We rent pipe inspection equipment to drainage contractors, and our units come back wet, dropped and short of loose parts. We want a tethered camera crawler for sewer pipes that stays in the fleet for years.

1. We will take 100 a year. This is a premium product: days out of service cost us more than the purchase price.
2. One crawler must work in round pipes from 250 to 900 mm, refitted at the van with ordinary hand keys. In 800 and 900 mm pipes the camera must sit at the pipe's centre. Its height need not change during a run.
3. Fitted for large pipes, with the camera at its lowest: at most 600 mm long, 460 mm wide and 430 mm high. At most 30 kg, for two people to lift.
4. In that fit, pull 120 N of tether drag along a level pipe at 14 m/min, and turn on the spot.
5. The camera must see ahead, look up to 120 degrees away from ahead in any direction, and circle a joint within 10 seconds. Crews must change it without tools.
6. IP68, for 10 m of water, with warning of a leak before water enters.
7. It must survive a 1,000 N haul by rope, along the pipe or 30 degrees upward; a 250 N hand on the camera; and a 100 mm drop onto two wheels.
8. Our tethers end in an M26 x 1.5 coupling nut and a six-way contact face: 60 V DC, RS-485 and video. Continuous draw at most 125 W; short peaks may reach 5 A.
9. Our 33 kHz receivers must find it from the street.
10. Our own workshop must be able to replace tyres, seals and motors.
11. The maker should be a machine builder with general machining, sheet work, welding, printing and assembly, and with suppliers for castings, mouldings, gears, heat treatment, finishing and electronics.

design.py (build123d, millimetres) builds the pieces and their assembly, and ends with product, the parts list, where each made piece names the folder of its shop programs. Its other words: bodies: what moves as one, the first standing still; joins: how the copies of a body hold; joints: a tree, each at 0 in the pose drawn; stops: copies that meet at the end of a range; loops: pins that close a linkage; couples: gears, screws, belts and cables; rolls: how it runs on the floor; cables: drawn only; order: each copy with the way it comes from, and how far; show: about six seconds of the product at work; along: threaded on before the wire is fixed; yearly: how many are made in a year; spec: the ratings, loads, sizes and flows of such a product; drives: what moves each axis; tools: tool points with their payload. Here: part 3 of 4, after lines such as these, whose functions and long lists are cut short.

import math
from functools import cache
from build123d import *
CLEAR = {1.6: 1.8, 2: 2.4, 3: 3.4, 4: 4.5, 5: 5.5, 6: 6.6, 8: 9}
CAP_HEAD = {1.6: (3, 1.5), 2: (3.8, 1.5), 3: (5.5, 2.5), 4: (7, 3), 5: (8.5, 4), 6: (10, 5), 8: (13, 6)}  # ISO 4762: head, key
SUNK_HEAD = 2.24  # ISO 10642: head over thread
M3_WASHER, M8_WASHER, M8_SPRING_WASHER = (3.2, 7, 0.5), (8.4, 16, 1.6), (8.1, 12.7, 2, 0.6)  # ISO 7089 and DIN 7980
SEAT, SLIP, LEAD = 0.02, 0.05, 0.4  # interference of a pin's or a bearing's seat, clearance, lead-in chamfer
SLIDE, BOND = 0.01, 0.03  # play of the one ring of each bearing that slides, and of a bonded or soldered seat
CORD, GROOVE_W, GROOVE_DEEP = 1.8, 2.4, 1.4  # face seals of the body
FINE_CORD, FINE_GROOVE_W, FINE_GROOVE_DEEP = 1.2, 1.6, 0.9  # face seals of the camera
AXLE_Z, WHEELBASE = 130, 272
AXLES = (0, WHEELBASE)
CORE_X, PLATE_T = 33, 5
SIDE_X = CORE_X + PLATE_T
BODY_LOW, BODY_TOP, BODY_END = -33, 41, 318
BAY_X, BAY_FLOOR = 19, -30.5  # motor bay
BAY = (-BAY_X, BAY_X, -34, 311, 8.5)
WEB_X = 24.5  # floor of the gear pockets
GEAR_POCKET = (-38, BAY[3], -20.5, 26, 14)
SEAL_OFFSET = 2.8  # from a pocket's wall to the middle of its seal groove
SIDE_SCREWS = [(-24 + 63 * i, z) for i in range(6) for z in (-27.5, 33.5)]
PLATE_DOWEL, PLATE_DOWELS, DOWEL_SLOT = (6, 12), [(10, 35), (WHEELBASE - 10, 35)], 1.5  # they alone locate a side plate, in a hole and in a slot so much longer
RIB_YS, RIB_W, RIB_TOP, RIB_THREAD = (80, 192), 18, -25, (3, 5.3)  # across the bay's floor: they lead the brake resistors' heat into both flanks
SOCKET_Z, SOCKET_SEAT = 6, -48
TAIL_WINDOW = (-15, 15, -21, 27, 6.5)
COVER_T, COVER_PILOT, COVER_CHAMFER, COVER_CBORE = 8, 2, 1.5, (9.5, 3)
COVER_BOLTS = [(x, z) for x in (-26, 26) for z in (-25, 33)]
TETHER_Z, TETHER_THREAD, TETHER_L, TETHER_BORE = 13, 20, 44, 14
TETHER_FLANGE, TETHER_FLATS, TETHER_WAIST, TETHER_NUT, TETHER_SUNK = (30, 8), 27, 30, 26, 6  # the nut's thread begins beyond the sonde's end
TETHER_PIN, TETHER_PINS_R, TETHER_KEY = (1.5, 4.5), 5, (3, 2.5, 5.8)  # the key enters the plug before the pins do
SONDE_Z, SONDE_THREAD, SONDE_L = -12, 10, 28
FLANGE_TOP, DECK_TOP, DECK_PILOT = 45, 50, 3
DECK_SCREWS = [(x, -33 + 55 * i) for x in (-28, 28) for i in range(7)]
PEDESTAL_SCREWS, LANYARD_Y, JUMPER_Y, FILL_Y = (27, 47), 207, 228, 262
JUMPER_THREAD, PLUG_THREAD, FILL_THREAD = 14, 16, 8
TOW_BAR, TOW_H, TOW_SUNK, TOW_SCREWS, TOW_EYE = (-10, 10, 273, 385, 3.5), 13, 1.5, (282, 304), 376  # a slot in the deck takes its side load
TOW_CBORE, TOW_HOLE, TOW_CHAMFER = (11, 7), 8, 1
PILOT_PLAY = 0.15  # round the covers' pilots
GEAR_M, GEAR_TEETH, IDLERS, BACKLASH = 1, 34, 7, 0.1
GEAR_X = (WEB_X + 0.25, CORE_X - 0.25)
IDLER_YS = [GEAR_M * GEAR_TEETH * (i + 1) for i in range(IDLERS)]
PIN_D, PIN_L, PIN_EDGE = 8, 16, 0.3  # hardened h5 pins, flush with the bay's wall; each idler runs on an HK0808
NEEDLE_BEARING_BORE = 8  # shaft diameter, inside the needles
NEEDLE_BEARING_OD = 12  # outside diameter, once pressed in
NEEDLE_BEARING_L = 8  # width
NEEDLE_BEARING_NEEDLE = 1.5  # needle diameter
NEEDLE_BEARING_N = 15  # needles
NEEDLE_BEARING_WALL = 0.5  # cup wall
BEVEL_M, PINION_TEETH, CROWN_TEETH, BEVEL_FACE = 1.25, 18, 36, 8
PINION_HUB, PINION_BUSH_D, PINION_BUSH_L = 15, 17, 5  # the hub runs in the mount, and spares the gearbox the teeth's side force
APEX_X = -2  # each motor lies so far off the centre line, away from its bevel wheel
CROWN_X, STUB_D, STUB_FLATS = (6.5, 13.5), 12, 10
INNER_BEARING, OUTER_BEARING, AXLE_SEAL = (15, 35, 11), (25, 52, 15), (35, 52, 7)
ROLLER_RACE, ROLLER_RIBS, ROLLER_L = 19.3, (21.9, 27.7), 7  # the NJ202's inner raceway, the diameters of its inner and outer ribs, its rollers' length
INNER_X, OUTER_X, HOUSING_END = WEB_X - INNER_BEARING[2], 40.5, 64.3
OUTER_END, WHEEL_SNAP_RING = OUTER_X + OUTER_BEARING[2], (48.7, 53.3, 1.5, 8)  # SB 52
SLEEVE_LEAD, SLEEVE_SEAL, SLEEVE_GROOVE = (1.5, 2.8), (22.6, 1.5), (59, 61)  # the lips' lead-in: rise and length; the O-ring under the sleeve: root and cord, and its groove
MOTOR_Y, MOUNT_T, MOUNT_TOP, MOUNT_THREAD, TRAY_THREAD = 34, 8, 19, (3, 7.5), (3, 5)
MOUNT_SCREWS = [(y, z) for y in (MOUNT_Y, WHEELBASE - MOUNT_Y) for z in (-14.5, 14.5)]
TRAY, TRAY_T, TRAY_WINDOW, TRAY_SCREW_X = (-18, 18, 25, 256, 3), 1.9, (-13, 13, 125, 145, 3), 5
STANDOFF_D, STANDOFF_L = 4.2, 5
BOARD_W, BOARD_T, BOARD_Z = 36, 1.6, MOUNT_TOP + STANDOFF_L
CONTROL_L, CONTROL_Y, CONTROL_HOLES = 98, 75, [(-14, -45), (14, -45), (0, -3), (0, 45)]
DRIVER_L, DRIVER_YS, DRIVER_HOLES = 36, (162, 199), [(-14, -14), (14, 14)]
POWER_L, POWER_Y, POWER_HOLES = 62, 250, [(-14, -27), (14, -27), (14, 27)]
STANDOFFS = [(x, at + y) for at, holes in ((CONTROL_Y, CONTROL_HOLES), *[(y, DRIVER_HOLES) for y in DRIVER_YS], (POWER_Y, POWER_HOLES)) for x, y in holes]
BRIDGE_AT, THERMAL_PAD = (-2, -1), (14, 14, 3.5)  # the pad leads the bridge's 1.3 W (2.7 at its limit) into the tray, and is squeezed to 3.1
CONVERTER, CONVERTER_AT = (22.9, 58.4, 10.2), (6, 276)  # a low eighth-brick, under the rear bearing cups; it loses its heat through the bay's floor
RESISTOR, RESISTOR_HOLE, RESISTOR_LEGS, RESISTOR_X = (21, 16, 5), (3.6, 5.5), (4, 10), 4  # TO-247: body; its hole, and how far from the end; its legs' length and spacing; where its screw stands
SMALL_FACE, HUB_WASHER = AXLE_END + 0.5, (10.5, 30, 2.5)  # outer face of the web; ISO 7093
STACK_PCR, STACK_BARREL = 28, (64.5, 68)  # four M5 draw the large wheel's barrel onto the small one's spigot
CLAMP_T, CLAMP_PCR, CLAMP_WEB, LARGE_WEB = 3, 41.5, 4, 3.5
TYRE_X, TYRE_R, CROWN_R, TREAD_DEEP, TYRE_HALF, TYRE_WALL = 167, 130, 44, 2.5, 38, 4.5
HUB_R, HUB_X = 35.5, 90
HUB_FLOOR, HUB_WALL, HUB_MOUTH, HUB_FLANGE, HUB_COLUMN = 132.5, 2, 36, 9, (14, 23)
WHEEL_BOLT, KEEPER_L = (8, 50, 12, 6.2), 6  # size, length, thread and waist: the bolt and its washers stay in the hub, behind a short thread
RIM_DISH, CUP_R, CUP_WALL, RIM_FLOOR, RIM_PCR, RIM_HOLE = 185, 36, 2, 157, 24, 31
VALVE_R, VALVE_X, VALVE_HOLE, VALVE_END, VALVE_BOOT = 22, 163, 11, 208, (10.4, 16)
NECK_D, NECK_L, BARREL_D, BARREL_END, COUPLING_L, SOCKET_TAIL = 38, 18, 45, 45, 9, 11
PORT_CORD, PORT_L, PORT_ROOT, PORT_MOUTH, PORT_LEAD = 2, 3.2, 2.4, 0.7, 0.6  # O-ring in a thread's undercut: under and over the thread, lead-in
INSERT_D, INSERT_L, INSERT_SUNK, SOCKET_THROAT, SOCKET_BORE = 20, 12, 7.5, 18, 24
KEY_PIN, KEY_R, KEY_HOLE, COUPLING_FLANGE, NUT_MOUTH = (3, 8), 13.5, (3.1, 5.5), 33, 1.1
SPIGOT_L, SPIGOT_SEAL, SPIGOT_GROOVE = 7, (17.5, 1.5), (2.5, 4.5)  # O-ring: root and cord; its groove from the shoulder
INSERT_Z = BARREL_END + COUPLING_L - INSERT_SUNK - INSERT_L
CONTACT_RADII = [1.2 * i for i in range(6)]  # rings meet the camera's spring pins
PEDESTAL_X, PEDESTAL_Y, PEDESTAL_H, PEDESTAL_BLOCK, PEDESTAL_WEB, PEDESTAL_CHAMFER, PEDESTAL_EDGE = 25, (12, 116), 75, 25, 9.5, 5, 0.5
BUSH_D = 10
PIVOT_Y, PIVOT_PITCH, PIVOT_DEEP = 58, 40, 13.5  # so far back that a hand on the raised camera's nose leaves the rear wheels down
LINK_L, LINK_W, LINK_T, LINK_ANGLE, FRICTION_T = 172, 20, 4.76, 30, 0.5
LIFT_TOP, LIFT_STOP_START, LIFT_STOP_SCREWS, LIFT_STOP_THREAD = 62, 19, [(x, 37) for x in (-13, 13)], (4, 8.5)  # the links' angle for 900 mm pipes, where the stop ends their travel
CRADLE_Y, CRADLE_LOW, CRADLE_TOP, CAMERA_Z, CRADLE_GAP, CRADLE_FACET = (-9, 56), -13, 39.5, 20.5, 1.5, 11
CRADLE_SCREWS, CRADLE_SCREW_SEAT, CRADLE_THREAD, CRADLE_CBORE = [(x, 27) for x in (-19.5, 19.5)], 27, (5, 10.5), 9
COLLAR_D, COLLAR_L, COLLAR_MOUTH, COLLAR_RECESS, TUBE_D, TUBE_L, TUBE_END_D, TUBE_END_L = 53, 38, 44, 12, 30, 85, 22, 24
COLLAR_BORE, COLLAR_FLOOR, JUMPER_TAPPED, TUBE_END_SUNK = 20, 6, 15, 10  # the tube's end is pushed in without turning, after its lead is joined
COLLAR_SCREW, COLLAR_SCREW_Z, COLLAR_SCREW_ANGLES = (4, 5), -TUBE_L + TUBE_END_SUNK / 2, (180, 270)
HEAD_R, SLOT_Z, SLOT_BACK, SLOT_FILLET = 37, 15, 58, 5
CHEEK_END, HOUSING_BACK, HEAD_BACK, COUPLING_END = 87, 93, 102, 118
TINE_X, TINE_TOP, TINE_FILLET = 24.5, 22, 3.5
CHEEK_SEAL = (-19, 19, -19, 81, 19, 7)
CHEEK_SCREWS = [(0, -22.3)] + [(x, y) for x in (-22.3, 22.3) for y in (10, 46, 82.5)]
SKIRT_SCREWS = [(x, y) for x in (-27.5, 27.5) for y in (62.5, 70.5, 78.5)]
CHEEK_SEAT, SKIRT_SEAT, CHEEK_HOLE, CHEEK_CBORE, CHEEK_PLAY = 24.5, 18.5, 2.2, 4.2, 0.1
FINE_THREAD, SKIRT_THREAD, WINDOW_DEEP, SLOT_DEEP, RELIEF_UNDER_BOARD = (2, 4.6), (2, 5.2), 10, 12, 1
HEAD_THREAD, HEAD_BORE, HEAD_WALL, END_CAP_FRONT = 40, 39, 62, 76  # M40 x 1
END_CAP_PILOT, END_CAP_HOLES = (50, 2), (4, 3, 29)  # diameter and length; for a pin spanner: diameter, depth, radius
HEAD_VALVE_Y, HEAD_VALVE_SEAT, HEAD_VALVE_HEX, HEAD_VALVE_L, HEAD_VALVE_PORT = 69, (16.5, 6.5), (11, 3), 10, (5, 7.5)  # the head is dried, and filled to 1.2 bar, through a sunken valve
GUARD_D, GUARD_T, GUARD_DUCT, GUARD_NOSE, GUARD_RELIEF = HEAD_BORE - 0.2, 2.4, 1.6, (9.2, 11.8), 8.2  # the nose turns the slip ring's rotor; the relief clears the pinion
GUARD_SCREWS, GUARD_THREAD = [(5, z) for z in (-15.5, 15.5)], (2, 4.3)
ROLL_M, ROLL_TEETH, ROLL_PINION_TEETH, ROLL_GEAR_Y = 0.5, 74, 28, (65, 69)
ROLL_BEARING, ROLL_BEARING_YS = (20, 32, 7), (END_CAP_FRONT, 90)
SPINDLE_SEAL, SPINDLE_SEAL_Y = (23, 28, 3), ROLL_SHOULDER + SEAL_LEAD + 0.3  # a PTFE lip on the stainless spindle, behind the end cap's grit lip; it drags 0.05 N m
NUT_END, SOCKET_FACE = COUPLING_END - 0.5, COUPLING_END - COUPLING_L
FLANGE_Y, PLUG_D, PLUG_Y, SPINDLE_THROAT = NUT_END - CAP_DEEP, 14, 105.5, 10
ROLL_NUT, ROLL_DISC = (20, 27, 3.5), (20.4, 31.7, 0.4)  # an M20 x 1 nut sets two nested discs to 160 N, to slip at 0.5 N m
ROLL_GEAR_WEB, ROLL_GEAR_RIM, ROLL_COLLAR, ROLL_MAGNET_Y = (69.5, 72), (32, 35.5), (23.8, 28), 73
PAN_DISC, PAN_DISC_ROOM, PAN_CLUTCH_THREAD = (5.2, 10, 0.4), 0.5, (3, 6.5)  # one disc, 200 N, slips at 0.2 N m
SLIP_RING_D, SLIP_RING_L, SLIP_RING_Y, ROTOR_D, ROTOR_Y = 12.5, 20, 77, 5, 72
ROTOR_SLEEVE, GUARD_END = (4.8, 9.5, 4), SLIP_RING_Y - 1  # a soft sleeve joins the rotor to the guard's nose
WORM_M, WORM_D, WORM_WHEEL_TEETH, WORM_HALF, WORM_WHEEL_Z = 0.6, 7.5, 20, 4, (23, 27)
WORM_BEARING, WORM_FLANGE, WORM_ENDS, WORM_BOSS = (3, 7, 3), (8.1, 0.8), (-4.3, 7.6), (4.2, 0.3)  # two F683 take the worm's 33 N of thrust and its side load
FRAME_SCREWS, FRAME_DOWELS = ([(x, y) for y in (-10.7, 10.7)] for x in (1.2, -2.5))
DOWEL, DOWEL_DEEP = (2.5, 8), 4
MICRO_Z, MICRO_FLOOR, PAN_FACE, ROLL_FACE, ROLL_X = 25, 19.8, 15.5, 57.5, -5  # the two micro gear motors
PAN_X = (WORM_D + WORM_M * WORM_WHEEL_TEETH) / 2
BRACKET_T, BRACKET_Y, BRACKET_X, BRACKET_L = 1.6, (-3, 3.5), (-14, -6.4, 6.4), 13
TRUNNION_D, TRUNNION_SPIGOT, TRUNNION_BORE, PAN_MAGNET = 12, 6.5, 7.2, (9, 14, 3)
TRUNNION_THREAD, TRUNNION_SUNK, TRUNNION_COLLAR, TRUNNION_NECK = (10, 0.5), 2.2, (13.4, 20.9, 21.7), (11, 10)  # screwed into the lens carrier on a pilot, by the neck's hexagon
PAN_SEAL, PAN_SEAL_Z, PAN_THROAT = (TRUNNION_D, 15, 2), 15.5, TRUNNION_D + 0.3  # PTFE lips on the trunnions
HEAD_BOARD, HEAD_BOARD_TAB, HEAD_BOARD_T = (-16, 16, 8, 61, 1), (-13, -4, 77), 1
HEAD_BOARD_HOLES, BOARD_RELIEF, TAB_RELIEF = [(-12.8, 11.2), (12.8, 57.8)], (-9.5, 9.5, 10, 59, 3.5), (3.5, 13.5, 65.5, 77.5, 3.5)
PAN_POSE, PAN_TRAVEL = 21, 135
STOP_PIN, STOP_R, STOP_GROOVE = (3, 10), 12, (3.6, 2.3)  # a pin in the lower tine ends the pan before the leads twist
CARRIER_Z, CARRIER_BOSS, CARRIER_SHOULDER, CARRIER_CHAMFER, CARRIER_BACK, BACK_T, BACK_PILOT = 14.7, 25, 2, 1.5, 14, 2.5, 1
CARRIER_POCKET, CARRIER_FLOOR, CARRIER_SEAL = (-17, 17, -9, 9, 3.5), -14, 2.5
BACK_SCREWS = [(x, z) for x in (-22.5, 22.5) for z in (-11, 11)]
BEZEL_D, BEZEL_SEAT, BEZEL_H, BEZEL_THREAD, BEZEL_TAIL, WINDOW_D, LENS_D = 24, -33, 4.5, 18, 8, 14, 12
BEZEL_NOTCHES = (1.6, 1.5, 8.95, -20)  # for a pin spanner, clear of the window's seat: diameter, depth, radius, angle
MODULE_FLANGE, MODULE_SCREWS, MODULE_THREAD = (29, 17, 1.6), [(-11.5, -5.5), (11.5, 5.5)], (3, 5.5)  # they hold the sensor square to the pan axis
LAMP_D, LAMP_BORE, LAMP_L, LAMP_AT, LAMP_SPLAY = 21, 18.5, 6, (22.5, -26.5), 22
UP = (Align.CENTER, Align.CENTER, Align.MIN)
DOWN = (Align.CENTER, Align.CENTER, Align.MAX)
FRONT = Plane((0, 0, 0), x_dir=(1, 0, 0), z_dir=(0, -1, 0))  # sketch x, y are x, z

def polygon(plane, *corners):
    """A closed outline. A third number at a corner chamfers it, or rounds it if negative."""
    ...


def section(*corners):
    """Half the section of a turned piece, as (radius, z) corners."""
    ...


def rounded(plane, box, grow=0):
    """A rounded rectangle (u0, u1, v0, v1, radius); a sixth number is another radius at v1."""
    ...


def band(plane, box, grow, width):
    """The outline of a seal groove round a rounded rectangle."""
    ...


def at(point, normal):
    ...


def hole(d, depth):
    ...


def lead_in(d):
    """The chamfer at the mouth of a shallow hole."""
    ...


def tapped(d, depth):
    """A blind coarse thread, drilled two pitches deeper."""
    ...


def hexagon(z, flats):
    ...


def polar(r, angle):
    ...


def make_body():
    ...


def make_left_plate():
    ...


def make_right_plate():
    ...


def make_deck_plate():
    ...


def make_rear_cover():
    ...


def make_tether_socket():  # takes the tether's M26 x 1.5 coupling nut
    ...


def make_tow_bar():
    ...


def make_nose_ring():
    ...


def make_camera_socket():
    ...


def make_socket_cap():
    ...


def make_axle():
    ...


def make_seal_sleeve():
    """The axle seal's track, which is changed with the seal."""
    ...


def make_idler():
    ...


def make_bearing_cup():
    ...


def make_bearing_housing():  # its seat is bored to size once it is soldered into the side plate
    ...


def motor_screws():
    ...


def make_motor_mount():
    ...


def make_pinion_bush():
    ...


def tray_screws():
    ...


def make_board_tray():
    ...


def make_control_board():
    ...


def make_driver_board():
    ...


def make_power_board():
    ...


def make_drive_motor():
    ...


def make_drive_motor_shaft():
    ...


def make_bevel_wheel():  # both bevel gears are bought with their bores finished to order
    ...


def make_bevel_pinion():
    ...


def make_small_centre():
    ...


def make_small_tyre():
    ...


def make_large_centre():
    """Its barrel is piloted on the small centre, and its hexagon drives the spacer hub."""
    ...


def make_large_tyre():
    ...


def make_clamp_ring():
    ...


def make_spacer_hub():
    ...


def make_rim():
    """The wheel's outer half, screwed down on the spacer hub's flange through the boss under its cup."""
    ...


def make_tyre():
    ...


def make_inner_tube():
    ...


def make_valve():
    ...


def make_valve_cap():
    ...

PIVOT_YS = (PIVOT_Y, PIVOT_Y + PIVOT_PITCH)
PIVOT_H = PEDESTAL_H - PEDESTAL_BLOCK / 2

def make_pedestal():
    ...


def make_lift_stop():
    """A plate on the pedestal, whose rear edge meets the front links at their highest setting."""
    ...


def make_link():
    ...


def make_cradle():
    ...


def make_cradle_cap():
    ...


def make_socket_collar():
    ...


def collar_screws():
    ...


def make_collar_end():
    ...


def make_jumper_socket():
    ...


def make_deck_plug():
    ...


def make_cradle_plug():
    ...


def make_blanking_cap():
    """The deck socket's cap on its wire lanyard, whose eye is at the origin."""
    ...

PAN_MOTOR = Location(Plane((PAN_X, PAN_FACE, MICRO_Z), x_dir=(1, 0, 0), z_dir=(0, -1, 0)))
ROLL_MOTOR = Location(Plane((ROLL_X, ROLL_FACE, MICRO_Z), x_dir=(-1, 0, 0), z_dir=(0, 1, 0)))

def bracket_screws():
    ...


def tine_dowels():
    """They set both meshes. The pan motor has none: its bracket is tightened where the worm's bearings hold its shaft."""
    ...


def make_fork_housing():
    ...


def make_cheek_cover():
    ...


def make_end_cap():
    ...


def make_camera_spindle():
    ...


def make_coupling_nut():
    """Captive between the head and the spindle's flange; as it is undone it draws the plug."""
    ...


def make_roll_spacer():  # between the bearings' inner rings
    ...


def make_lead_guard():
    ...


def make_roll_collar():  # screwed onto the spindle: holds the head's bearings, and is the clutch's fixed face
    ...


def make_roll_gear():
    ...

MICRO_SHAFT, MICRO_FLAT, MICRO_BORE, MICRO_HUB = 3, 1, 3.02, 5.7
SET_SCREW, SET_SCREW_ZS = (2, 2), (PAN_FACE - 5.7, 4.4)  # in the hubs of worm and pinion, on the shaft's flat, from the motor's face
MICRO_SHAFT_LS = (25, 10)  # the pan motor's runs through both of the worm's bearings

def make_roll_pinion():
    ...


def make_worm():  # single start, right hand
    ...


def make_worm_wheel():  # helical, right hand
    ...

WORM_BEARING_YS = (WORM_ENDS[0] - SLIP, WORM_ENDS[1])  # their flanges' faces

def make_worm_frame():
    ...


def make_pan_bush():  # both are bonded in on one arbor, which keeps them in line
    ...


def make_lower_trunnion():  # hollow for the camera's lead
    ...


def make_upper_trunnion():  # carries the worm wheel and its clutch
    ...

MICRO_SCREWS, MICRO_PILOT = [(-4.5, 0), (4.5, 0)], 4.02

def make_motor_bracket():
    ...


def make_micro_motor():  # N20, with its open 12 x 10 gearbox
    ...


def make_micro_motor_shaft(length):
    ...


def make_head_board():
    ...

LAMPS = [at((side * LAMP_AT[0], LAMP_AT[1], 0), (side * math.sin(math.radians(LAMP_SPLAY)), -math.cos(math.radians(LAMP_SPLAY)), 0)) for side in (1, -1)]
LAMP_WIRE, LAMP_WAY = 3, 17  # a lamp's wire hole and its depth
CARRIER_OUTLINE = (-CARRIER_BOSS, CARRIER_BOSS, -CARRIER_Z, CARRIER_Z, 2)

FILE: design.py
def carrier_blank():
    """Half the section of the lens carrier as turned: a dome with the bezel's seat and thread."""
    seat, port, tapped_to = BEZEL_D / 2 + SLIP, BEZEL_THREAD / 2 + 0.15, BEZEL_SEAT + BEZEL_TAIL + 2
    with BuildSketch() as sketch:
        add(polygon(Plane.XY, (0, -HEAD_R), (HEAD_R, -HEAD_R, -HEAD_R), (HEAD_R, CARRIER_SHOULDER, CARRIER_CHAMFER), (0, CARRIER_SHOULDER)))
        add(polygon(Plane.XY, (0, -HEAD_R), (seat, -HEAD_R), (seat, BEZEL_SEAT), (port, BEZEL_SEAT, LEAD), (port, BEZEL_SEAT + 2), (BEZEL_THREAD / 2, BEZEL_SEAT + 2), (BEZEL_THREAD / 2, tapped_to),
                    (BEZEL_THREAD / 2 - 0.5, tapped_to), (BEZEL_THREAD / 2 - 0.5, CARRIER_FLOOR), (0, CARRIER_FLOOR)), mode=Mode.SUBTRACT)
    return sketch.sketch


def stop_groove():
    with BuildSketch(Plane.XY.offset(-CARRIER_Z)) as sketch:
        SlotArc(CenterArc((0, 0), STOP_R, -90 - PAN_TRAVEL, 2 * PAN_TRAVEL), STOP_GROOVE[0])
    return sketch.sketch


def make_lens_carrier():
    with BuildPart() as carrier:
        revolve(carrier_blank(), Axis.Y)
        Box(3 * HEAD_R, 3 * HEAD_R, 2 * CARRIER_Z, mode=Mode.INTERSECT)
        back = FRONT.offset(-CARRIER_BACK)
        extrude(rounded(back, CARRIER_OUTLINE), CARRIER_BACK - CARRIER_SHOULDER, dir=(0, -1, 0))
        extrude(rounded(back, CARRIER_POCKET), CARRIER_BACK - CARRIER_FLOOR, dir=(0, -1, 0), mode=Mode.SUBTRACT)
        extrude(band(back, CARRIER_POCKET, CARRIER_SEAL, FINE_GROOVE_W), FINE_GROOVE_DEEP, dir=(0, -1, 0), mode=Mode.SUBTRACT)
        with Locations(*[at((x, CARRIER_BACK, z), (0, 1, 0)) for x, z in BACK_SCREWS]):
            tapped(*FINE_THREAD)
        with Locations(*[at((0, 0, side * CARRIER_Z), (0, 0, side)) for side in (1, -1)]):
            hole(TRUNNION_THREAD[0], CARRIER_Z)
            hole(TRUNNION_D + SLIDE, TRUNNION_SUNK)
            lead_in(TRUNNION_D - 0.2)
        with Locations(*[at((x, CARRIER_FLOOR, z), (0, 1, 0)) for x, z in MODULE_SCREWS]):
            tapped(*MODULE_THREAD)
        extrude(stop_groove(), STOP_GROOVE[1], dir=(0, 0, 1), mode=Mode.SUBTRACT)
        with Locations(*LAMPS):
            hole(LAMP_WIRE, LAMP_WAY)
            with Locations((0, 0, 10)):
                hole(LAMP_D + 2 * SLIP, 10 + LAMP_L)
    return carrier.part


def make_carrier_back():
    with BuildPart() as back:
        extrude(rounded(FRONT.offset(-CARRIER_BACK), CARRIER_OUTLINE), BACK_T, dir=(0, 1, 0))
        extrude(rounded(FRONT.offset(-CARRIER_BACK), CARRIER_POCKET, -PILOT_PLAY), BACK_PILOT, dir=(0, -1, 0))
        with Locations(*[at((x, CARRIER_BACK + BACK_T, z), (0, 1, 0)) for x, z in BACK_SCREWS]):
            hole(CLEAR[2], BACK_T)
    return back.part


def make_lens_bezel():
    with BuildPart() as bezel:
        revolve(section((LENS_D / 2, -BEZEL_TAIL), (BEZEL_THREAD / 2, -BEZEL_TAIL, 0.7), (BEZEL_THREAD / 2, -2), (8.2, -2), (8.2, 0), (BEZEL_D / 2, 0, 0.3), (BEZEL_D / 2, BEZEL_H, -1.2),
                        (9.8, BEZEL_H, 0.3), (9.8, BEZEL_H - 1), (WINDOW_D / 2 + 0.05, BEZEL_H - 1, 0.3), (WINDOW_D / 2 + 0.05, 1), (LENS_D / 2, 1)), Axis.Z)
        with Locations((0, 0, BEZEL_H - 1)), PolarLocations(BEZEL_NOTCHES[2], 2, BEZEL_NOTCHES[3]):
            hole(*BEZEL_NOTCHES[:2])
    return bezel.part


def make_lamp_bezel():
    with BuildPart() as bezel:
        revolve(section((7, -LAMP_L), (LAMP_D / 2, -LAMP_L, LEAD), (LAMP_D / 2, 0, 0.3), (LAMP_BORE / 2, 0, 0.4), (LAMP_BORE / 2, 1 - LAMP_L), (7, 1 - LAMP_L)), Axis.Z)
    return bezel.part


def make_camera_module():
    """Its flange's face is at z = 0; the lens ends just short of the window."""
    r, front = LENS_D / 2 - 0.15, CARRIER_FLOOR - BEZEL_SEAT + 0.8
    with BuildPart() as module:
        revolve(section((0, front - 3), (1.5, front - 3), (2.5, front - 2), (4, front - 1.5), (4.5, front), (r, front, LEAD), (r, 0), (0, 0)), Axis.Z)
        extrude(rounded(Plane.XY, (-MODULE_FLANGE[0] / 2, MODULE_FLANGE[0] / 2, -MODULE_FLANGE[1] / 2, MODULE_FLANGE[1] / 2, 3)), MODULE_FLANGE[2], dir=(0, 0, -1))
        Box(13, 13, 6, align=DOWN)
        with Locations(*MODULE_SCREWS):
            hole(3.2, MODULE_FLANGE[2])
    return module.part


# ---- Bought pieces of plain shape
def make_ring(bore, outside, length):
    """A washer, bush, magnet ring, window, insert or pin, standing on z = 0."""
    with BuildPart() as ring:
        Cylinder(outside / 2, length, align=UP)
        if bore:
            Cylinder(bore / 2, length, align=UP, mode=Mode.SUBTRACT)
    return ring.part


def make_split_ring(bore, outside, length, gap):
    with BuildPart() as ring:
        add(make_ring(bore, outside, length))
        Box(outside, gap, length, align=(Align.MIN, Align.CENTER, Align.MIN), mode=Mode.SUBTRACT)
    return ring.part


def make_disc_spring(bore, outside, thickness, cone):
    """Its outer edge stands on z = 0."""
    with BuildPart() as disc:
        revolve(section((outside / 2, 0), (outside / 2, thickness), (bore / 2, thickness + cone), (bore / 2, cone)), Axis.Z)
    return disc.part


def make_ring_nut():
    thread_d, outside, height = ROLL_NUT
    with BuildPart() as nut:
        revolve(section((thread_d / 2, 0), (outside / 2, 0, 0.3), (outside / 2, height, 0.3), (thread_d / 2, height)), Axis.Z)
        with PolarLocations(outside / 2, 4):
            Box(3, 3, height, align=UP, mode=Mode.SUBTRACT)
    return nut.part


def make_block(width, length, height):
    """A pad or a potted part, standing on z = 0."""
    with BuildPart() as block:
        Box(width, length, height, align=UP)
    return block.part


def make_resistor():
    """Its screw's hole is on the origin, and its legs point along -x."""
    (length, width, height), (d, edge), (leg, spacing) = RESISTOR, RESISTOR_HOLE, RESISTOR_LEGS
    with BuildPart() as resistor:
        with Locations((edge - length / 2, 0)):
            Box(length, width, height, align=UP)
        with Locations(*[(edge - length, side * spacing / 2, height / 2) for side in (1, -1)]):
            Box(2 * leg, 1.2, 0.8)
        with Locations((0, 0, height)):
            hole(d, height)
    return resistor.part


def make_dowel(d, length, edge=None):
    with BuildPart() as pin:
        revolve(section((0, 0), (d / 2, 0, edge or d / 10), (d / 2, length, edge or d / 10), (0, length)), Axis.Z)
    return pin.part


def make_bearing_ring(size, outer, flange=None):
    """flange: diameter and thickness of the outer ring's, at z = 0."""
    bore, outside, width = size
    step = (outside - bore) / 2 * 0.32
    edge = min(0.3, step / 4)
    with BuildPart() as ring:
        if outer:
            rim = [(flange[0] / 2, 0), (flange[0] / 2, flange[1]), (outside / 2, flange[1])] if flange else [(outside / 2, 0, edge)]
            revolve(section((bore / 2 + step + 0.05, 0.2), (outside / 2 - step, 0.2), (outside / 2 - step, 0), *rim, (outside / 2, width, edge), (outside / 2 - step, width),
                            (outside / 2 - step, width - 0.2), (bore / 2 + step + 0.05, width - 0.2)), Axis.Z)
        else:
            revolve(section((bore / 2, 0, edge), (bore / 2 + step, 0), (bore / 2 + step, width), (bore / 2, width, edge)), Axis.Z)
    return ring.part

def make_roller_bearing_ring(outer):
    """The outer ring is drawn with its rollers; the inner ring's one rib is at z = width."""
    bore, r, race, rib, mouth = (d / 2 for d in (*INNER_BEARING[:2], ROLLER_RACE, *ROLLER_RIBS))
    width = INNER_BEARING[2]
    low, high = (width - ROLLER_L) / 2, (width + ROLLER_L) / 2
    with BuildPart() as ring:
        if outer:
            revolve(section((race + 0.05, low), (mouth, low), (mouth, 0), (r, 0, 0.6), (r, width, 0.6), (mouth, width), (mouth, high), (race + 0.05, high)), Axis.Z)
        else:
            revolve(section((bore, 0, 0.3), (race, 0, 0.3), (race, high + 0.05), (rib, high + 0.05), (rib, width), (bore, width, 0.3)), Axis.Z)
    return ring.part


def make_needle_bearing_cup():
    with BuildPart() as cup:
        Cylinder(NEEDLE_BEARING_OD / 2, NEEDLE_BEARING_L)
        fillet(cup.edges().filter_by(GeomType.CIRCLE), 0.8 * NEEDLE_BEARING_WALL)  # drawn and rolled over
        Cylinder(NEEDLE_BEARING_OD / 2 - NEEDLE_BEARING_WALL, NEEDLE_BEARING_L - 2 * NEEDLE_BEARING_WALL, mode=Mode.SUBTRACT)
        Cylinder(NEEDLE_BEARING_BORE / 2 + 0.2 * NEEDLE_BEARING_NEEDLE, NEEDLE_BEARING_L, mode=Mode.SUBTRACT)  # the lips keep the cage in
    return Pos(0, 0, NEEDLE_BEARING_L / 2) * cup.part


def make_needle_bearing_needles():
    middle, room = (NEEDLE_BEARING_BORE + NEEDLE_BEARING_NEEDLE) / 2, NEEDLE_BEARING_L - 2 * NEEDLE_BEARING_WALL
    with BuildPart() as needles:
        Cylinder(middle + 0.25 * NEEDLE_BEARING_NEEDLE, room - 0.2)  # the cage
        Cylinder(middle - 0.2 * NEEDLE_BEARING_NEEDLE, room, mode=Mode.SUBTRACT)
        with PolarLocations(middle, NEEDLE_BEARING_N):
            Cylinder(NEEDLE_BEARING_NEEDLE / 2 - 0.01, room - 0.4 * NEEDLE_BEARING_NEEDLE - 0.6)
    return Pos(0, 0, NEEDLE_BEARING_L / 2) * needles.part


def make_shaft_seal():
    r, bore, width = AXLE_SEAL[0] / 2, AXLE_SEAL[1] / 2, AXLE_SEAL[2]
    with BuildPart() as seal:
        revolve(section((bore, 0, LEAD), (bore, width, LEAD), (bore - 1.5, width), (bore - 1.5, 2), (r + 2.2, 2), (r + 2.5, width - 0.5), (r + 1.5, width - 0.5), (r - 0.3, width - 2),
                        (r + 1.4, 2), (r - 0.1, 0.7), (r - 0.1, 0.3), (r + 1.5, 0)), Axis.Z)
    return seal.part


def make_lip_seal(bore, outside, width):
    """A sprung PTFE seal, open toward the higher pressure at z = width. Its lips are drawn as they lie on shaft and bore."""
    r, rim, wall = bore / 2, outside / 2, (outside - bore) / 8
    with BuildPart() as seal:
        revolve(section((r + 0.1, 0), (rim, 0, 0.2), (rim, width), (rim - wall, width), (rim - wall, width / 3), (r + wall + 0.1, width / 3), (r + wall, width), (r - 0.02, width),
                        (r - 0.02, width * 0.75), (r + 0.1, width / 2)), Axis.Z)
    return seal.part


def make_o_ring(bore, cord):
    with BuildPart() as ring:
        Torus((bore + cord) / 2, cord / 2)
    return ring.part


def make_laid_o_ring(box, grow, cord):
    """An O-ring as it lies in a groove round a rounded rectangle."""
    path = rounded(Plane.XY, box, grow).wire()
    with BuildPart() as ring:
        with BuildSketch(Plane(path @ 0, z_dir=path % 0)):
            Circle(cord / 2)
        sweep(path=path)
    return ring.part


def hex_socket(top, key, depth):
    extrude(hexagon(top, key), depth, dir=(0, 0, -1), mode=Mode.SUBTRACT)


def make_cap_screw(d, length):
    head, key = CAP_HEAD[d]
    with BuildPart() as screw:
        revolve(section((0, -length), (d / 2, -length, d / 10), (d / 2, 0), (head / 2, 0), (head / 2, d, d / 12), (0, d)), Axis.Z)
        hex_socket(d, key, 0.55 * d)
    return screw.part


def make_captive_screw(d, length, threaded, waist):
    with BuildPart() as screw:
        add(make_cap_screw(d, length))
        revolve(section((waist / 2, 0, -0.5), (d, 0), (d, threaded - length), (waist / 2, threaded - length, -0.5)), Axis.Z, mode=Mode.SUBTRACT)
    return screw.part


def make_sunk_screw(d, length):
    with BuildPart() as screw:
        revolve(section((0, -length), (d / 2, -length, d / 10), (d / 2, (1 - SUNK_HEAD) * d / 2), (SUNK_HEAD * d / 2, 0), (0, 0)), Axis.Z)
        hex_socket(0, d / 2 + 0.5, 0.44 * d)
    return screw.part


def make_button_screw(d, length):
    head = d * (0.95 if d < 6 else 0.875)
    with BuildPart() as screw:
        revolve(section((0, -length), (d / 2, -length, d / 10), (d / 2, 0), (head, 0), (head, 0.55 * d, -0.45 * d), (0, 0.55 * d)), Axis.Z)
        hex_socket(0.55 * d, d / 2 + 0.5, 0.35 * d)
    return screw.part


def make_set_screw(d, length):
    with BuildPart() as screw:
        revolve(section((0, -length), (d / 2, -length, d / 4), (d / 2, 0, d / 10), (0, 0)), Axis.Z)
        hex_socket(0, 0.45 * d, 0.4 * d)
    return screw.part


def insert_body(d, length):  # potted into its bore
    revolve(section((0, 0), (d / 2 - SLIP, 0, LEAD), (d / 2 - SLIP, length), (0, length)), Axis.Z)


def make_tether_insert():  # the pins are the crawler's, inside its shell, so the live tether ends in sockets
    with BuildPart() as insert:
        insert_body(INSERT_D, INSERT_L)
        with Locations((0, 0, INSERT_L)):
            with PolarLocations(TETHER_PINS_R, 6):
                Cylinder(TETHER_PIN[0] / 2, TETHER_PIN[1], align=UP)
            with Locations((0, INSERT_D / 2 - TETHER_KEY[1] / 2 - 0.3)):
                Box(*TETHER_KEY, align=UP)
    return insert.part


def make_ring_insert():
    with BuildPart() as insert:
        insert_body(INSERT_D, INSERT_L)
        for r in CONTACT_RADII:
            revolve(section((r + 0.4, INSERT_L), (r + 0.8, INSERT_L), (r + 0.8, INSERT_L - 0.3), (r + 0.4, INSERT_L - 0.3)), Axis.Z, mode=Mode.SUBTRACT)
    return insert.part


def make_camera_plug():
    length = SOCKET_FACE + INSERT_SUNK - PLUG_Y - 1
    with BuildPart() as plug:
        insert_body(PLUG_D, length)
        with Locations(*[(*polar(r, math.radians(144 * i)), length) for i, r in enumerate(CONTACT_RADII)]):
            Cylinder(0.35, 1, align=UP)
    return plug.part


def make_fill_valve():
    with BuildPart() as valve:
        revolve(section((0, -9), (FILL_THREAD / 2, -9, 0.6), (FILL_THREAD / 2, 4), (4.6, 4), (4.6, 11, 1), (0, 11)), Axis.Z)
        with BuildSketch():
            RegularPolygon(6, 6, major_radius=False)
        extrude(amount=3.5)
    return valve.part


def make_head_valve():
    r, (flats, high) = FILL_THREAD / 2, HEAD_VALVE_HEX
    with BuildPart() as valve:
        revolve(section((0, -HEAD_VALVE_L), (r, -HEAD_VALVE_L, 0.6), (r, 0), (0, 0)), Axis.Z)
        extrude(hexagon(0, flats), high, dir=(0, 0, 1))
        with Locations((0, 0, high)):
            hole(*HEAD_VALVE_PORT)
    return valve.part


def make_sonde():
    with BuildPart() as sonde:
        revolve(section((0, -11), (SONDE_THREAD / 2, -11, 0.6), (SONDE_THREAD / 2, 0), (8, 0), (8, SONDE_L, -3), (0, SONDE_L)), Axis.Z)
    return sonde.part


# ---- Places
BODY = Pos(0, 0, AXLE_Z)
SIDES = [BODY, Pos(0, WHEELBASE, AXLE_Z) * Rot(0, 0, 180)]  # the right drive is the left one turned end for end
TOOTH = 360 / GEAR_TEETH
AXLE_TURNS = (-TOOTH, 15 * TOOTH)
CORNERS = [side * Pos(0, y, 0) * Plane.YZ.location * Rot(0, 0, turn) for side in SIDES for y, turn in zip(AXLES, AXLE_TURNS)]  # left front, left rear, right rear, right front
IDLER_PLACES = [side * Pos(0, y, 0) * Plane.YZ.location * Rot(0, 0, (i + 1) % 2 * TOOTH / 2) for side in SIDES for i, y in enumerate(IDLER_YS)]
RESISTORS = [BODY * Pos(RESISTOR_X, y, RIB_TOP) for y in RIB_YS]
MOTORS = [side * Pos(APEX_X, MOTOR_Y, 0) * FRONT.location for side in SIDES]
PINION_TURN = CROWN_TEETH / PINION_TEETH * AXLE_TURNS[0]
DECK = AXLE_Z + DECK_TOP
PIVOT_Z = DECK + PIVOT_H
LIFT_STOP_TOP = DECK + PEDESTAL_H + LINK_T
REACH, RISE = polar(LINK_L, math.radians(LINK_ANGLE))
CRADLE = Pos(0, PIVOT_Y + REACH, PIVOT_Z + RISE)
PIVOTS = [at((side * PEDESTAL_X, y + dy, PIVOT_Z + dz), (side, 0, 0)) for dy, dz in ((0, 0), (REACH, RISE)) for side in (1, -1) for y in PIVOT_YS]
LINKS = [Pos(x, y, PIVOT_Z) * Plane.YZ.location * Rot(0, 0, LINK_ANGLE) for x in (PEDESTAL_X + FRICTION_T, -PEDESTAL_X - FRICTION_T - LINK_T) for y in PIVOT_YS]
COLLAR = CRADLE * Pos(0, CRADLE_Y[0], CAMERA_Z) * FRONT.location
SOCKETS = [BODY * Pos(0, SOCKET_SEAT, SOCKET_Z) * FRONT.location, COLLAR * Pos(0, 0, COLLAR_L - COLLAR_RECESS)]
TAIL = BODY * at((0, BODY_END + COVER_T, TETHER_Z), (0, 1, 0))
JUMPER_ENDS = [Pos(0, JUMPER_Y, DECK) * Rot(0, 0, 15), COLLAR * Pos(0, 0, -TUBE_L - TUBE_END_L) * Rot(180, 0, 0) * Rot(0, 0, 90)]
HEAD = Pos((SOCKETS[1] * Pos(0, 0, BARREL_END + COUPLING_END)).position)
ALONG = HEAD * Rot(-90, 0, 0)  # z along the camera's axis, toward the tail
CHEEKS = [HEAD, HEAD * Rot(0, 180, 0)]
HEAD_VALVE = HEAD * at((HEAD_VALVE_SEAT[1] - HEAD_R, HEAD_VALVE_Y, 0), (-1, 0, 0))
MICROS = [HEAD * PAN_MOTOR, HEAD * ROLL_MOTOR]
CARRIER = HEAD * Rot(0, 0, PAN_POSE)
BEZEL, MODULE = (CARRIER * Pos(0, y, 0) * FRONT.location for y in (BEZEL_SEAT, CARRIER_FLOOR))
WORM_SEATS = [HEAD * at((PAN_X, y, MICRO_Z), (0, side, 0)) for y, side in zip(WORM_BEARING_YS, (-1, 1))]
ROLL_LINE = math.degrees(math.atan2(-MICRO_Z, ROLL_X))  # where the pinion stands round the fixed gear
MICRO_SHAFTS = [motor * Rot(0, 0, turn) for motor, turn in zip(MICROS, (180, ROLL_LINE + 180 / ROLL_PINION_TEETH))]


def up(places, z, turn=0):
    """Each place moved along its own z."""
    return [place * Pos(0, 0, z) * Rot(0, 0, turn) for place in places]


def four(radius, z, start):
    return [corner * Rot(0, 0, start + 90 * i) * Pos(radius, 0, z) for corner in CORNERS for i in range(4)]


def copies(shape, places):
    return [shape.moved(place) for place in places]


if __name__ == "__main__":
    pivot_seat = FRICTION_T + LINK_T
    assembly = Compound(children=[
        BODY * make_body(),  # Body-1
        BODY * make_left_plate(),  # Left side plate-1
        BODY * make_right_plate(),  # Right side plate-1
        *copies(make_laid_o_ring(GEAR_POCKET, SEAL_OFFSET, CORD), [BODY * Plane.YZ.offset(side * (CORE_X - GROOVE_DEEP / 2)).location for side in (1, -1)]),  # Side seal
        *copies(make_sunk_screw(4, 12), [BODY * at((side * SIDE_X, y, z), (side, 0, 0)) for side in (1, -1) for y, z in SIDE_SCREWS]),  # Side screw
        *copies(make_dowel(*PLATE_DOWEL), [BODY * at((side * SIDE_X, y, z), (-side, 0, 0)) for side in (1, -1) for y, z in PLATE_DOWELS]),  # Plate dowel
        BODY * make_deck_plate(),  # Deck plate-1
        BODY * Pos(0, 0, BODY_TOP - GROOVE_DEEP / 2) * make_laid_o_ring(BAY, SEAL_OFFSET, CORD),  # Deck seal-1
        *copies(make_sunk_screw(4, 12), [BODY * Pos(x, y, FLANGE_TOP) for x, y in DECK_SCREWS]),  # Deck screw
        BODY * make_rear_cover(),  # Rear cover-1
        BODY * FRONT.offset(-BODY_END - GROOVE_DEEP / 2).location * make_laid_o_ring(TAIL_WINDOW, SEAL_OFFSET, CORD),  # Rear seal-1
        *copies(make_cap_screw(5, 16), [BODY * at((x, BODY_END + COVER_T - COVER_CBORE[1], z), (0, 1, 0)) for x, z in COVER_BOLTS]),  # Rear cover screw
        TAIL * make_tether_socket(),  # Tether socket-1
        TAIL * Pos(0, 0, -PORT_L / 2) * make_o_ring(17.2, PORT_CORD),  # Tether seal-1
        BODY * at((0, BODY_END + COVER_T, SONDE_Z), (0, 1, 0)) * make_sonde(),  # Sonde-1
        Pos(0, FILL_Y, DECK) * make_fill_valve(),  # Fill valve-1
        Pos(0, 0, DECK - TOW_SUNK) * make_tow_bar(),  # Tow bar-1
        *copies(make_cap_screw(6, 12), [Pos(0, y, DECK - TOW_SUNK + TOW_H - TOW_CBORE[1]) for y in TOW_SCREWS]),  # Tow bar screw
        Pos(0, LANYARD_Y, DECK) * make_blanking_cap(),  # Blanking cap-1
        Pos(0, LANYARD_Y, DECK + 1) * make_cap_screw(3, 6),  # Lanyard screw-1
        SOCKETS[0] * make_nose_ring(),  # Nose ring-1
        *copies(make_camera_socket(), SOCKETS),  # Camera socket
        *copies(make_o_ring(27.2, PORT_CORD), up(SOCKETS, -PORT_L / 2)),  # Socket seal
        *copies(make_o_ring(33.2, PORT_CORD), up(SOCKETS, BARREL_END + PORT_L / 2)),  # Coupling seal
        *copies(make_ring_insert(), up(SOCKETS, INSERT_Z)),  # Contact insert
        TAIL * Pos(0, 0, TETHER_L - TETHER_SUNK - INSERT_L) * make_tether_insert(),  # Tether insert-1
        SOCKETS[0] * Pos(0, 0, BARREL_END) * make_socket_cap(),  # Socket cap-1
        BODY * Pos(*CONVERTER_AT, BAY_FLOOR) * make_block(*CONVERTER),  # Converter-1
        *copies(make_resistor(), RESISTORS),  # Brake resistor
        *copies(make_ring(*M3_WASHER), up(RESISTORS, RESISTOR[2])),  # Resistor washer
        *copies(make_cap_screw(3, 10), up(RESISTORS, RESISTOR[2] + M3_WASHER[2])),  # Resistor screw
        *copies(make_motor_mount(), SIDES),  # Motor mount
        *copies(make_pinion_bush(), up(MOTORS, MOUNT_T - PINION_BUSH_L)),  # Pinion bush
        *copies(make_sunk_screw(3, 12), [BODY * at((side * WEB_X, y, z), (side, 0, 0)) for side in (1, -1) for y, z in MOUNT_SCREWS]),  # Mount screw
        *copies(make_drive_motor(), MOTORS),  # Drive motor
        *copies(make_drive_motor_shaft(), up(MOTORS, 0, PINION_TURN)),  # Drive motor shaft
        *copies(make_sunk_screw(3, 12), [motor * Pos(x, y, MOUNT_T) for motor in MOTORS for x, y in motor_screws()]),  # Motor screw
        *copies(make_bevel_pinion(), [place * Rot(0, 180, 0) for place in up(MOTORS, MOTOR_Y, PINION_TURN)]),  # Bevel pinion
        *copies(make_bevel_wheel(), up(CORNERS[::2], APEX_X)),  # Bevel wheel
        *copies(make_ring(5.3, 15, 1), up(CORNERS[::2], CROWN_X[0] - 1)),  # Bevel washer
        *copies(make_cap_screw(5, 10), [place * Rot(180, 0, 0) for place in up(CORNERS[::2], CROWN_X[0] - 1)]),  # Bevel screw
        *copies(make_axle(), CORNERS),  # Axle
        *copies(make_bearing_cup(), CORNERS),  # Bearing cup
        *copies(make_roller_bearing_ring(False), up(CORNERS, INNER_X)),  # Body bearing inner
        *copies(make_roller_bearing_ring(True), up(CORNERS, INNER_X)),  # Body bearing outer
        *copies(make_bearing_ring(OUTER_BEARING, False), up(CORNERS, OUTER_X)),  # Wheel bearing inner
        *copies(make_bearing_ring(OUTER_BEARING, True), up(CORNERS, OUTER_X)),  # Wheel bearing outer
        *copies(make_bearing_housing(), CORNERS),  # Bearing housing
        *copies(make_split_ring(*WHEEL_SNAP_RING), up(CORNERS, OUTER_END)),  # Wheel snap ring
        *copies(make_shaft_seal(), [place * Rot(180, 0, 0) for place in up(CORNERS, HOUSING_END)]),  # Axle seal
        *copies(make_seal_sleeve(), CORNERS),  # Seal sleeve
        *copies(make_o_ring(22.3, SLEEVE_SEAL[1]), up(CORNERS, sum(SLEEVE_GROOVE) / 2)),  # Sleeve seal
        *copies(make_idler(), IDLER_PLACES),  # Idler
        *copies(make_needle_bearing_cup(), up(IDLER_PLACES, GEAR_X[0])),  # Idler bearing cup
        *copies(make_needle_bearing_needles(), up(IDLER_PLACES, GEAR_X[0])),  # Idler needles
        *copies(make_dowel(PIN_D, PIN_L, PIN_EDGE), up(IDLER_PLACES, BAY_X)),  # Idler pin
        BODY * Pos(0, 0, MOUNT_TOP) * make_board_tray(),  # Board tray-1
        *copies(make_button_screw(3, 6), [BODY * Pos(x, y, MOUNT_TOP + TRAY_T) for x, y in tray_screws()]),  # Tray screw
        *copies(make_ring(3, STANDOFF_D, STANDOFF_L), [BODY * Pos(x, y, MOUNT_TOP) for x, y in STANDOFFS]),  # Standoff
        *copies(make_block(*THERMAL_PAD), [BODY * Pos(BRIDGE_AT[0], y + BRIDGE_AT[1], MOUNT_TOP + TRAY_T) for y in DRIVER_YS]),  # Thermal pad
        BODY * Pos(0, CONTROL_Y, BOARD_Z) * make_control_board(),  # Control board-1
        *copies(make_driver_board(), [BODY * Pos(0, y, BOARD_Z) for y in DRIVER_YS]),  # Driver board
        BODY * Pos(0, POWER_Y, BOARD_Z) * make_power_board(),  # Power board-1
        *copies(make_button_screw(3, 6), [BODY * Pos(x, y, BOARD_Z + BOARD_T) for x, y in STANDOFFS]),  # Board screw
        *copies(make_small_centre(), CORNERS),  # Small wheel centre
        *copies(make_small_tyre(), CORNERS),  # Small solid tyre
        *copies(make_ring(*HUB_WASHER), up(CORNERS, SMALL_FACE)),  # Hub washer
        *copies(make_button_screw(10, 20), up(CORNERS, SMALL_FACE + HUB_WASHER[2])),  # Hub bolt
        *copies(make_large_centre(), CORNERS),  # Large wheel centre
        *copies(make_large_tyre(), CORNERS),  # Large solid tyre
        *copies(make_clamp_ring(), CORNERS),  # Clamp ring
        *copies(make_sunk_screw(4, 8), four(CLAMP_PCR, HUB_X + CLAMP_T, 0)),  # Clamp screw
        *copies(make_cap_screw(5, 25), four(STACK_PCR, HUB_X, 45)),  # Stack screw
        *copies(make_spacer_hub(), CORNERS),  # Spacer hub
        *copies(make_rim(), CORNERS),  # Rim
        *copies(make_cap_screw(6, 30), four(RIM_PCR, RIM_FLOOR, 45)),  # Rim screw
        *copies(make_tyre(), up(CORNERS, TYRE_X)),  # Tyre
        *copies(make_inner_tube(), up(CORNERS, TYRE_X)),  # Inner tube
        *copies(make_valve(), CORNERS),  # Valve
        *copies(make_valve_cap(), [corner * Pos(VALVE_R, 0, VALVE_END) for corner in CORNERS]),  # Valve cap
        *copies(make_ring(*M8_WASHER), up(CORNERS, HUB_FLOOR)),  # Wheel washer
        *copies(make_split_ring(*M8_SPRING_WASHER), up(CORNERS, HUB_FLOOR + M8_WASHER[2])),  # Wheel spring washer
        *copies(make_captive_screw(*WHEEL_BOLT), up(CORNERS, HUB_FLOOR + M8_WASHER[2] + M8_SPRING_WASHER[2])),  # Wheel bolt
        Pos(0, 0, DECK) * make_pedestal(),  # Pedestal-1
        Pos(0, 0, DECK + PEDESTAL_H) * make_lift_stop(),  # Lift stop-1
        *copies(make_sunk_screw(4, 12), [Pos(x, y, LIFT_STOP_TOP) for x, y in LIFT_STOP_SCREWS]),  # Lift stop screw
        *copies(make_ring(6.4, 12, 1.6), [Pos(0, y, LIFT_STOP_TOP) for y in PEDESTAL_SCREWS]),  # Pedestal washer
        *copies(make_split_ring(6.1, 9.9, 1.6, 0.5), [Pos(0, y, LIFT_STOP_TOP + 1.6) for y in PEDESTAL_SCREWS]),  # Pedestal spring washer
        *copies(make_cap_screw(6, 90), [Pos(0, y, LIFT_STOP_TOP + 3.2) for y in PEDESTAL_SCREWS]),  # Pedestal screw
        *copies(make_link(), LINKS),  # Link
        *copies(make_ring(8.05, BUSH_D + 0.03, 4), up(PIVOTS, FRICTION_T + (LINK_T - 4) / 2)),  # Pivot bush
        *copies(make_ring(8.2, 15, FRICTION_T), PIVOTS),  # Friction washer
        *copies(make_ring(*M8_WASHER), up(PIVOTS, pivot_seat)),  # Pivot washer
        *copies(make_split_ring(*M8_SPRING_WASHER), up(PIVOTS, pivot_seat + 1.6)),  # Pivot spring washer
        *copies(make_cap_screw(8, 20), up(PIVOTS, pivot_seat + 3.6)),  # Pivot screw
        CRADLE * make_cradle(),  # Cradle-1
        CRADLE * make_cradle_cap(),  # Cradle cap-1
        *copies(make_cap_screw(5, 16), [CRADLE * Pos(x, y, CRADLE_SCREW_SEAT) for x, y in CRADLE_SCREWS]),  # Cradle screw
        COLLAR * make_socket_collar(),  # Socket collar-1
        COLLAR * make_collar_end(),  # Collar end-1
        *copies(make_set_screw(*COLLAR_SCREW), [COLLAR * place for place in collar_screws()]),  # Collar screw
        *copies(make_o_ring(17.2, SPIGOT_SEAL[1]), up([COLLAR * Pos(0, 0, TUBE_END_SUNK - TUBE_L), ALONG * Pos(0, 0, SOCKET_FACE)], sum(SPIGOT_GROOVE) / 2)),  # Spigot seal
        *copies(make_jumper_socket(), JUMPER_ENDS),  # Jumper socket
        JUMPER_ENDS[0] * make_deck_plug(),  # Deck plug-1
        JUMPER_ENDS[1] * make_cradle_plug(),  # Cradle plug-1
        ALONG * make_camera_spindle(),  # Camera spindle-1
        ALONG * make_coupling_nut(),  # Coupling nut-1
        ALONG * Pos(0, -KEY_R, FLANGE_Y) * make_dowel(*KEY_PIN),  # Key pin-1
        ALONG * Pos(0, 0, PLUG_Y) * make_camera_plug(),  # Camera plug-1
        ALONG * Pos(0, 0, SPINDLE_SEAL_Y + SPINDLE_SEAL[2]) * Rot(180, 0, 0) * make_lip_seal(*SPINDLE_SEAL),  # Spindle seal-1
        ALONG * Pos(0, 0, SLIP_RING_Y) * make_ring(ROTOR_D + 0.1, SLIP_RING_D - 0.05, SLIP_RING_L),  # Slip ring stator-1
        ALONG * Pos(0, 0, ROTOR_Y) * make_ring(0, ROTOR_D, SLIP_RING_L + 3),  # Slip ring rotor-1
        ALONG * Pos(0, 0, ROTOR_Y) * make_ring(*ROTOR_SLEEVE),  # Rotor sleeve-1
        HEAD * make_lead_guard(),  # Lead guard-1
        *copies(make_sunk_screw(2, 6), [HEAD * at((x, HEAD_WALL + GUARD_T, z), (0, 1, 0)) for x, z in GUARD_SCREWS]),  # Guard screw
        ALONG * Rot(0, 0, ROLL_LINE) * make_roll_gear(),  # Roll gear-1
        ALONG * make_roll_collar(),  # Roll collar-1
        ALONG * Pos(0, 0, ROLL_MAGNET_Y) * make_ring(24, 34, 2.5),  # Roll magnet-1
        *copies(make_disc_spring(*ROLL_DISC, 0.45), [ALONG * Pos(0, 0, ROLL_GEAR_WEB[0] - i * ROLL_DISC[2]) * Rot(180, 0, 0) for i in (0, 1)]),  # Roll clutch spring
        ALONG * Pos(0, 0, ROLL_GEAR_Y[0]) * make_ring_nut(),  # Roll clutch nut-1
        *copies(make_bearing_ring(ROLL_BEARING, False), [ALONG * Pos(0, 0, y) for y in ROLL_BEARING_YS]),  # Roll bearing inner
        *copies(make_bearing_ring(ROLL_BEARING, True), [ALONG * Pos(0, 0, y) for y in ROLL_BEARING_YS]),  # Roll bearing outer
        ALONG * make_roll_spacer(),  # Roll spacer-1
        ALONG * Pos(0, 0, ROLL_BEARING_YS[1] - 1.2) * make_split_ring(29, 33.7, 1.2, 6),  # Snap ring-1
        ALONG * make_end_cap(),  # Head end cap-1
        ALONG * Pos(0, 0, HOUSING_BACK - END_CAP_PILOT[1] - 1.45) * make_o_ring(38, 1.5),  # End cap seal-1
        HEAD * make_fork_housing(),  # Fork housing-1
        HEAD_VALVE * make_head_valve(),  # Head fill valve-1
        HEAD_VALVE * Pos(0, 0, HEAD_VALVE_HEX[1]) * make_button_screw(5, 6),  # Test plug-1
        *copies(make_dowel(*DOWEL), [HEAD * Pos(x, y, TINE_TOP - DOWEL_DEEP) for x, y in tine_dowels()]),  # Head dowel
        *copies(make_cheek_cover(), CHEEKS),  # Cheek cover
        *copies(make_laid_o_ring(CHEEK_SEAL, 0, FINE_CORD), up(CHEEKS, TINE_TOP - FINE_GROOVE_DEEP / 2)),  # Cheek seal
        *copies(make_cap_screw(2, 6), [cheek * Pos(x, y, CHEEK_SEAT) for cheek in CHEEKS for x, y in CHEEK_SCREWS]),  # Cheek screw
        *copies(make_cap_screw(2, 8), [cheek * Pos(x, y, SKIRT_SEAT) for cheek in CHEEKS for x, y in SKIRT_SCREWS]),  # Skirt screw

        *copies(make_motor_bracket(), MICROS),  # Motor bracket
        *copies(make_cap_screw(2, 10), [HEAD * Pos(x, y, MICRO_Z + BRACKET_Y[1]) for x, y in bracket_screws()]),  # Bracket screw
        *copies(make_cap_screw(1.6, 3), [motor * Pos(x, y, BRACKET_T) for motor in MICROS for x, y in MICRO_SCREWS]),  # Micro motor screw
        MICROS[0] * make_micro_motor(),  # Pan motor-1
        MICRO_SHAFTS[0] * make_micro_motor_shaft(MICRO_SHAFT_LS[0]),  # Pan motor shaft-1
        MICRO_SHAFTS[0] * Pos(0, 0, PAN_FACE) * make_worm(),  # Worm-1
        HEAD * make_worm_frame(),  # Worm frame-1
        *copies(make_cap_screw(2, 10), [HEAD * Pos(x, y, 2 * MICRO_Z - TINE_TOP) for x, y in FRAME_SCREWS]),  # Frame screw
        *copies(make_bearing_ring(WORM_BEARING, False), WORM_SEATS),  # Worm bearing inner
        *copies(make_bearing_ring(WORM_BEARING, True, WORM_FLANGE), WORM_SEATS),  # Worm bearing outer
        MICROS[1] * make_micro_motor(),  # Roll motor-1
        MICRO_SHAFTS[1] * make_micro_motor_shaft(MICRO_SHAFT_LS[1]),  # Roll motor shaft-1
        MICRO_SHAFTS[1] * make_roll_pinion(),  # Roll pinion-1
        *copies(make_set_screw(*SET_SCREW), [shaft * at((0, MICRO_FLAT + SET_SCREW[1], z), (0, 1, 0)) for shaft, z in zip(MICRO_SHAFTS, SET_SCREW_ZS)]),  # Set screw
        CHEEKS[1] * Pos(0, 0, TINE_TOP) * make_head_board(),  # Head board-1
        *copies(make_cap_screw(2, 5), [CHEEKS[1] * Pos(x, y, TINE_TOP + HEAD_BOARD_T) for x, y in HEAD_BOARD_HOLES]),  # Head board screw
        *copies(make_pan_bush(), CHEEKS),  # Pan bush
        CHEEKS[0] * make_upper_trunnion(),  # Upper trunnion-1
        CHEEKS[1] * make_lower_trunnion(),  # Lower trunnion-1
        *copies(make_lip_seal(*PAN_SEAL), up(CHEEKS, PAN_SEAL_Z)),  # Trunnion seal
        HEAD * make_worm_wheel(),  # Worm wheel-1
        HEAD * Pos(0, 0, WORM_WHEEL_Z[1]) * make_disc_spring(*PAN_DISC, 0.3),  # Pan clutch spring-1
        HEAD * Pos(0, 0, WORM_WHEEL_Z[1] + PAN_DISC_ROOM) * make_ring(*M3_WASHER),  # Pan clutch washer-1
        HEAD * Pos(0, 0, WORM_WHEEL_Z[1] + PAN_DISC_ROOM + 0.5) * make_button_screw(3, 6),  # Pan clutch screw-1
        HEAD * Pos(0, -STOP_R, 2 - CARRIER_Z - STOP_PIN[1]) * make_dowel(*STOP_PIN),  # Stop pin-1
        CHEEKS[1] * Pos(0, 0, WORM_WHEEL_Z[0]) * make_ring(*PAN_MAGNET),  # Pan magnet-1
        CARRIER * make_lens_carrier(),  # Lens carrier-1
        CARRIER * make_carrier_back(),  # Carrier back-1
        CARRIER * FRONT.offset(FINE_GROOVE_DEEP / 2 - CARRIER_BACK).location * make_laid_o_ring(CARRIER_POCKET, CARRIER_SEAL, FINE_CORD),  # Carrier seal-1
        *copies(make_cap_screw(2, 6), [CARRIER * at((x, CARRIER_BACK + BACK_T, z), (0, 1, 0)) for x, z in BACK_SCREWS]),  # Carrier screw
        BEZEL * make_lens_bezel(),  # Lens bezel-1
        BEZEL * Pos(0, 0, -1) * make_o_ring(16.15, FINE_CORD),  # Bezel seal-1
        BEZEL * Pos(0, 0, 1) * make_ring(0, WINDOW_D, 2),  # Window-1
        MODULE * make_camera_module(),  # Camera module-1
        *copies(make_cap_screw(3, 6), [MODULE * at((x, y, -MODULE_FLANGE[2]), (0, 0, -1)) for x, y in MODULE_SCREWS]),  # Module screw
        *copies(make_lamp_bezel(), [CARRIER * lamp for lamp in LAMPS]),  # Lamp bezel
        *copies(make_ring(0, LAMP_BORE - 0.1, LAMP_L - 1.5), [CARRIER * lamp * Pos(0, 0, 1 - LAMP_L) for lamp in LAMPS]),  # Lamp
    ])


# ---- The product
def named(name, *numbers):
    return [f"{name}-{n}" for n in numbers]


def run(name, count, group=0):
    """The copies of a piece in one of several equal groups."""
    return named(name, *range(group * count + 1, (group + 1) * count + 1))


def point(place, *offset):
    return [round(v, 3) for v in (place * Pos(*offset or (0, 0, 0))).position]


def way(place, sign=1):
    return [round(sign * v, 4) for v in Plane(place).z_dir]


def put(pieces, source, travel):
    return {"put": [pieces] if isinstance(pieces, str) else pieces, "from": list(source), "travel": travel}


def made(material, finish, *threads):
    return {"material": material, "finish": finish, **({"threads": list(threads)} if threads else {})}


def bought(name, material, finish, grams, *threads, **more):
    return {"bought": name, "material": material, "finish": finish, "grams": grams, **({"threads": list(threads)} if threads else {}), **more}


def standard(name):
    return {"bought": name, "finish": STEEL}


def o_ring(size, grams):
    return bought(f"O-ring NBR {size}", "rubber NBR", "black rubber", grams)


def thread(male, d, pitch, start, end):
    return {"male": male, "d": d, "pitch": pitch, "from": [0, 0, start] if isinstance(start, (int, float)) else list(start), "to": [0, 0, end] if isinstance(end, (int, float)) else list(end)}


BRASS, ALUMINIUM, STAINLESS = "brass C360", "aluminium 6061-T6", "stainless steel 303"
STEEL, BRIGHT, BLACK = "stainless steel", "aluminium", "#17171a anodised"
DRIVE_MOTOR = "planetary gear motor 32 mm, 24 V 50 W, 150:1, 40 rpm, 4.8 N m, encoder"
PAN_UNIT = "micro metal gear motor N20, 12 V, 100 rpm, with a shaft of 25"  # 0.03 N m, 0.12 at stall
ROLL_UNIT = "micro metal gear motor N20, 12 V, 30 rpm"  # 0.06 N m, 0.22 at stall
TYRE_UNIT = "pneumatic tyre 3.00-4 with inner tube, diamond tread, 260 x 76"
SLIP_RING = "capsule slip ring 12.5 mm, 6 ways, 2 A"
WHEEL_BALLS, BODY_ROLLERS, WORM_BALLS = "ball bearing 6205-2RS, 25 x 52 x 15", "cylindrical roller bearing NJ202, 15 x 35 x 11", "flanged ball bearing F683ZZ, 3 x 7 x 3"
NEEDLES = "drawn cup needle bearing HK0808, 8 x 12 x 8"
JUMPER = "moulded underwater plug, 6 poles, on the 8 mm jumper"
MICRO_THREADS = [thread(False, 1.6, 0.35, (x, y, 0), (x, y, -1.5)) for x, y in MICRO_SCREWS]
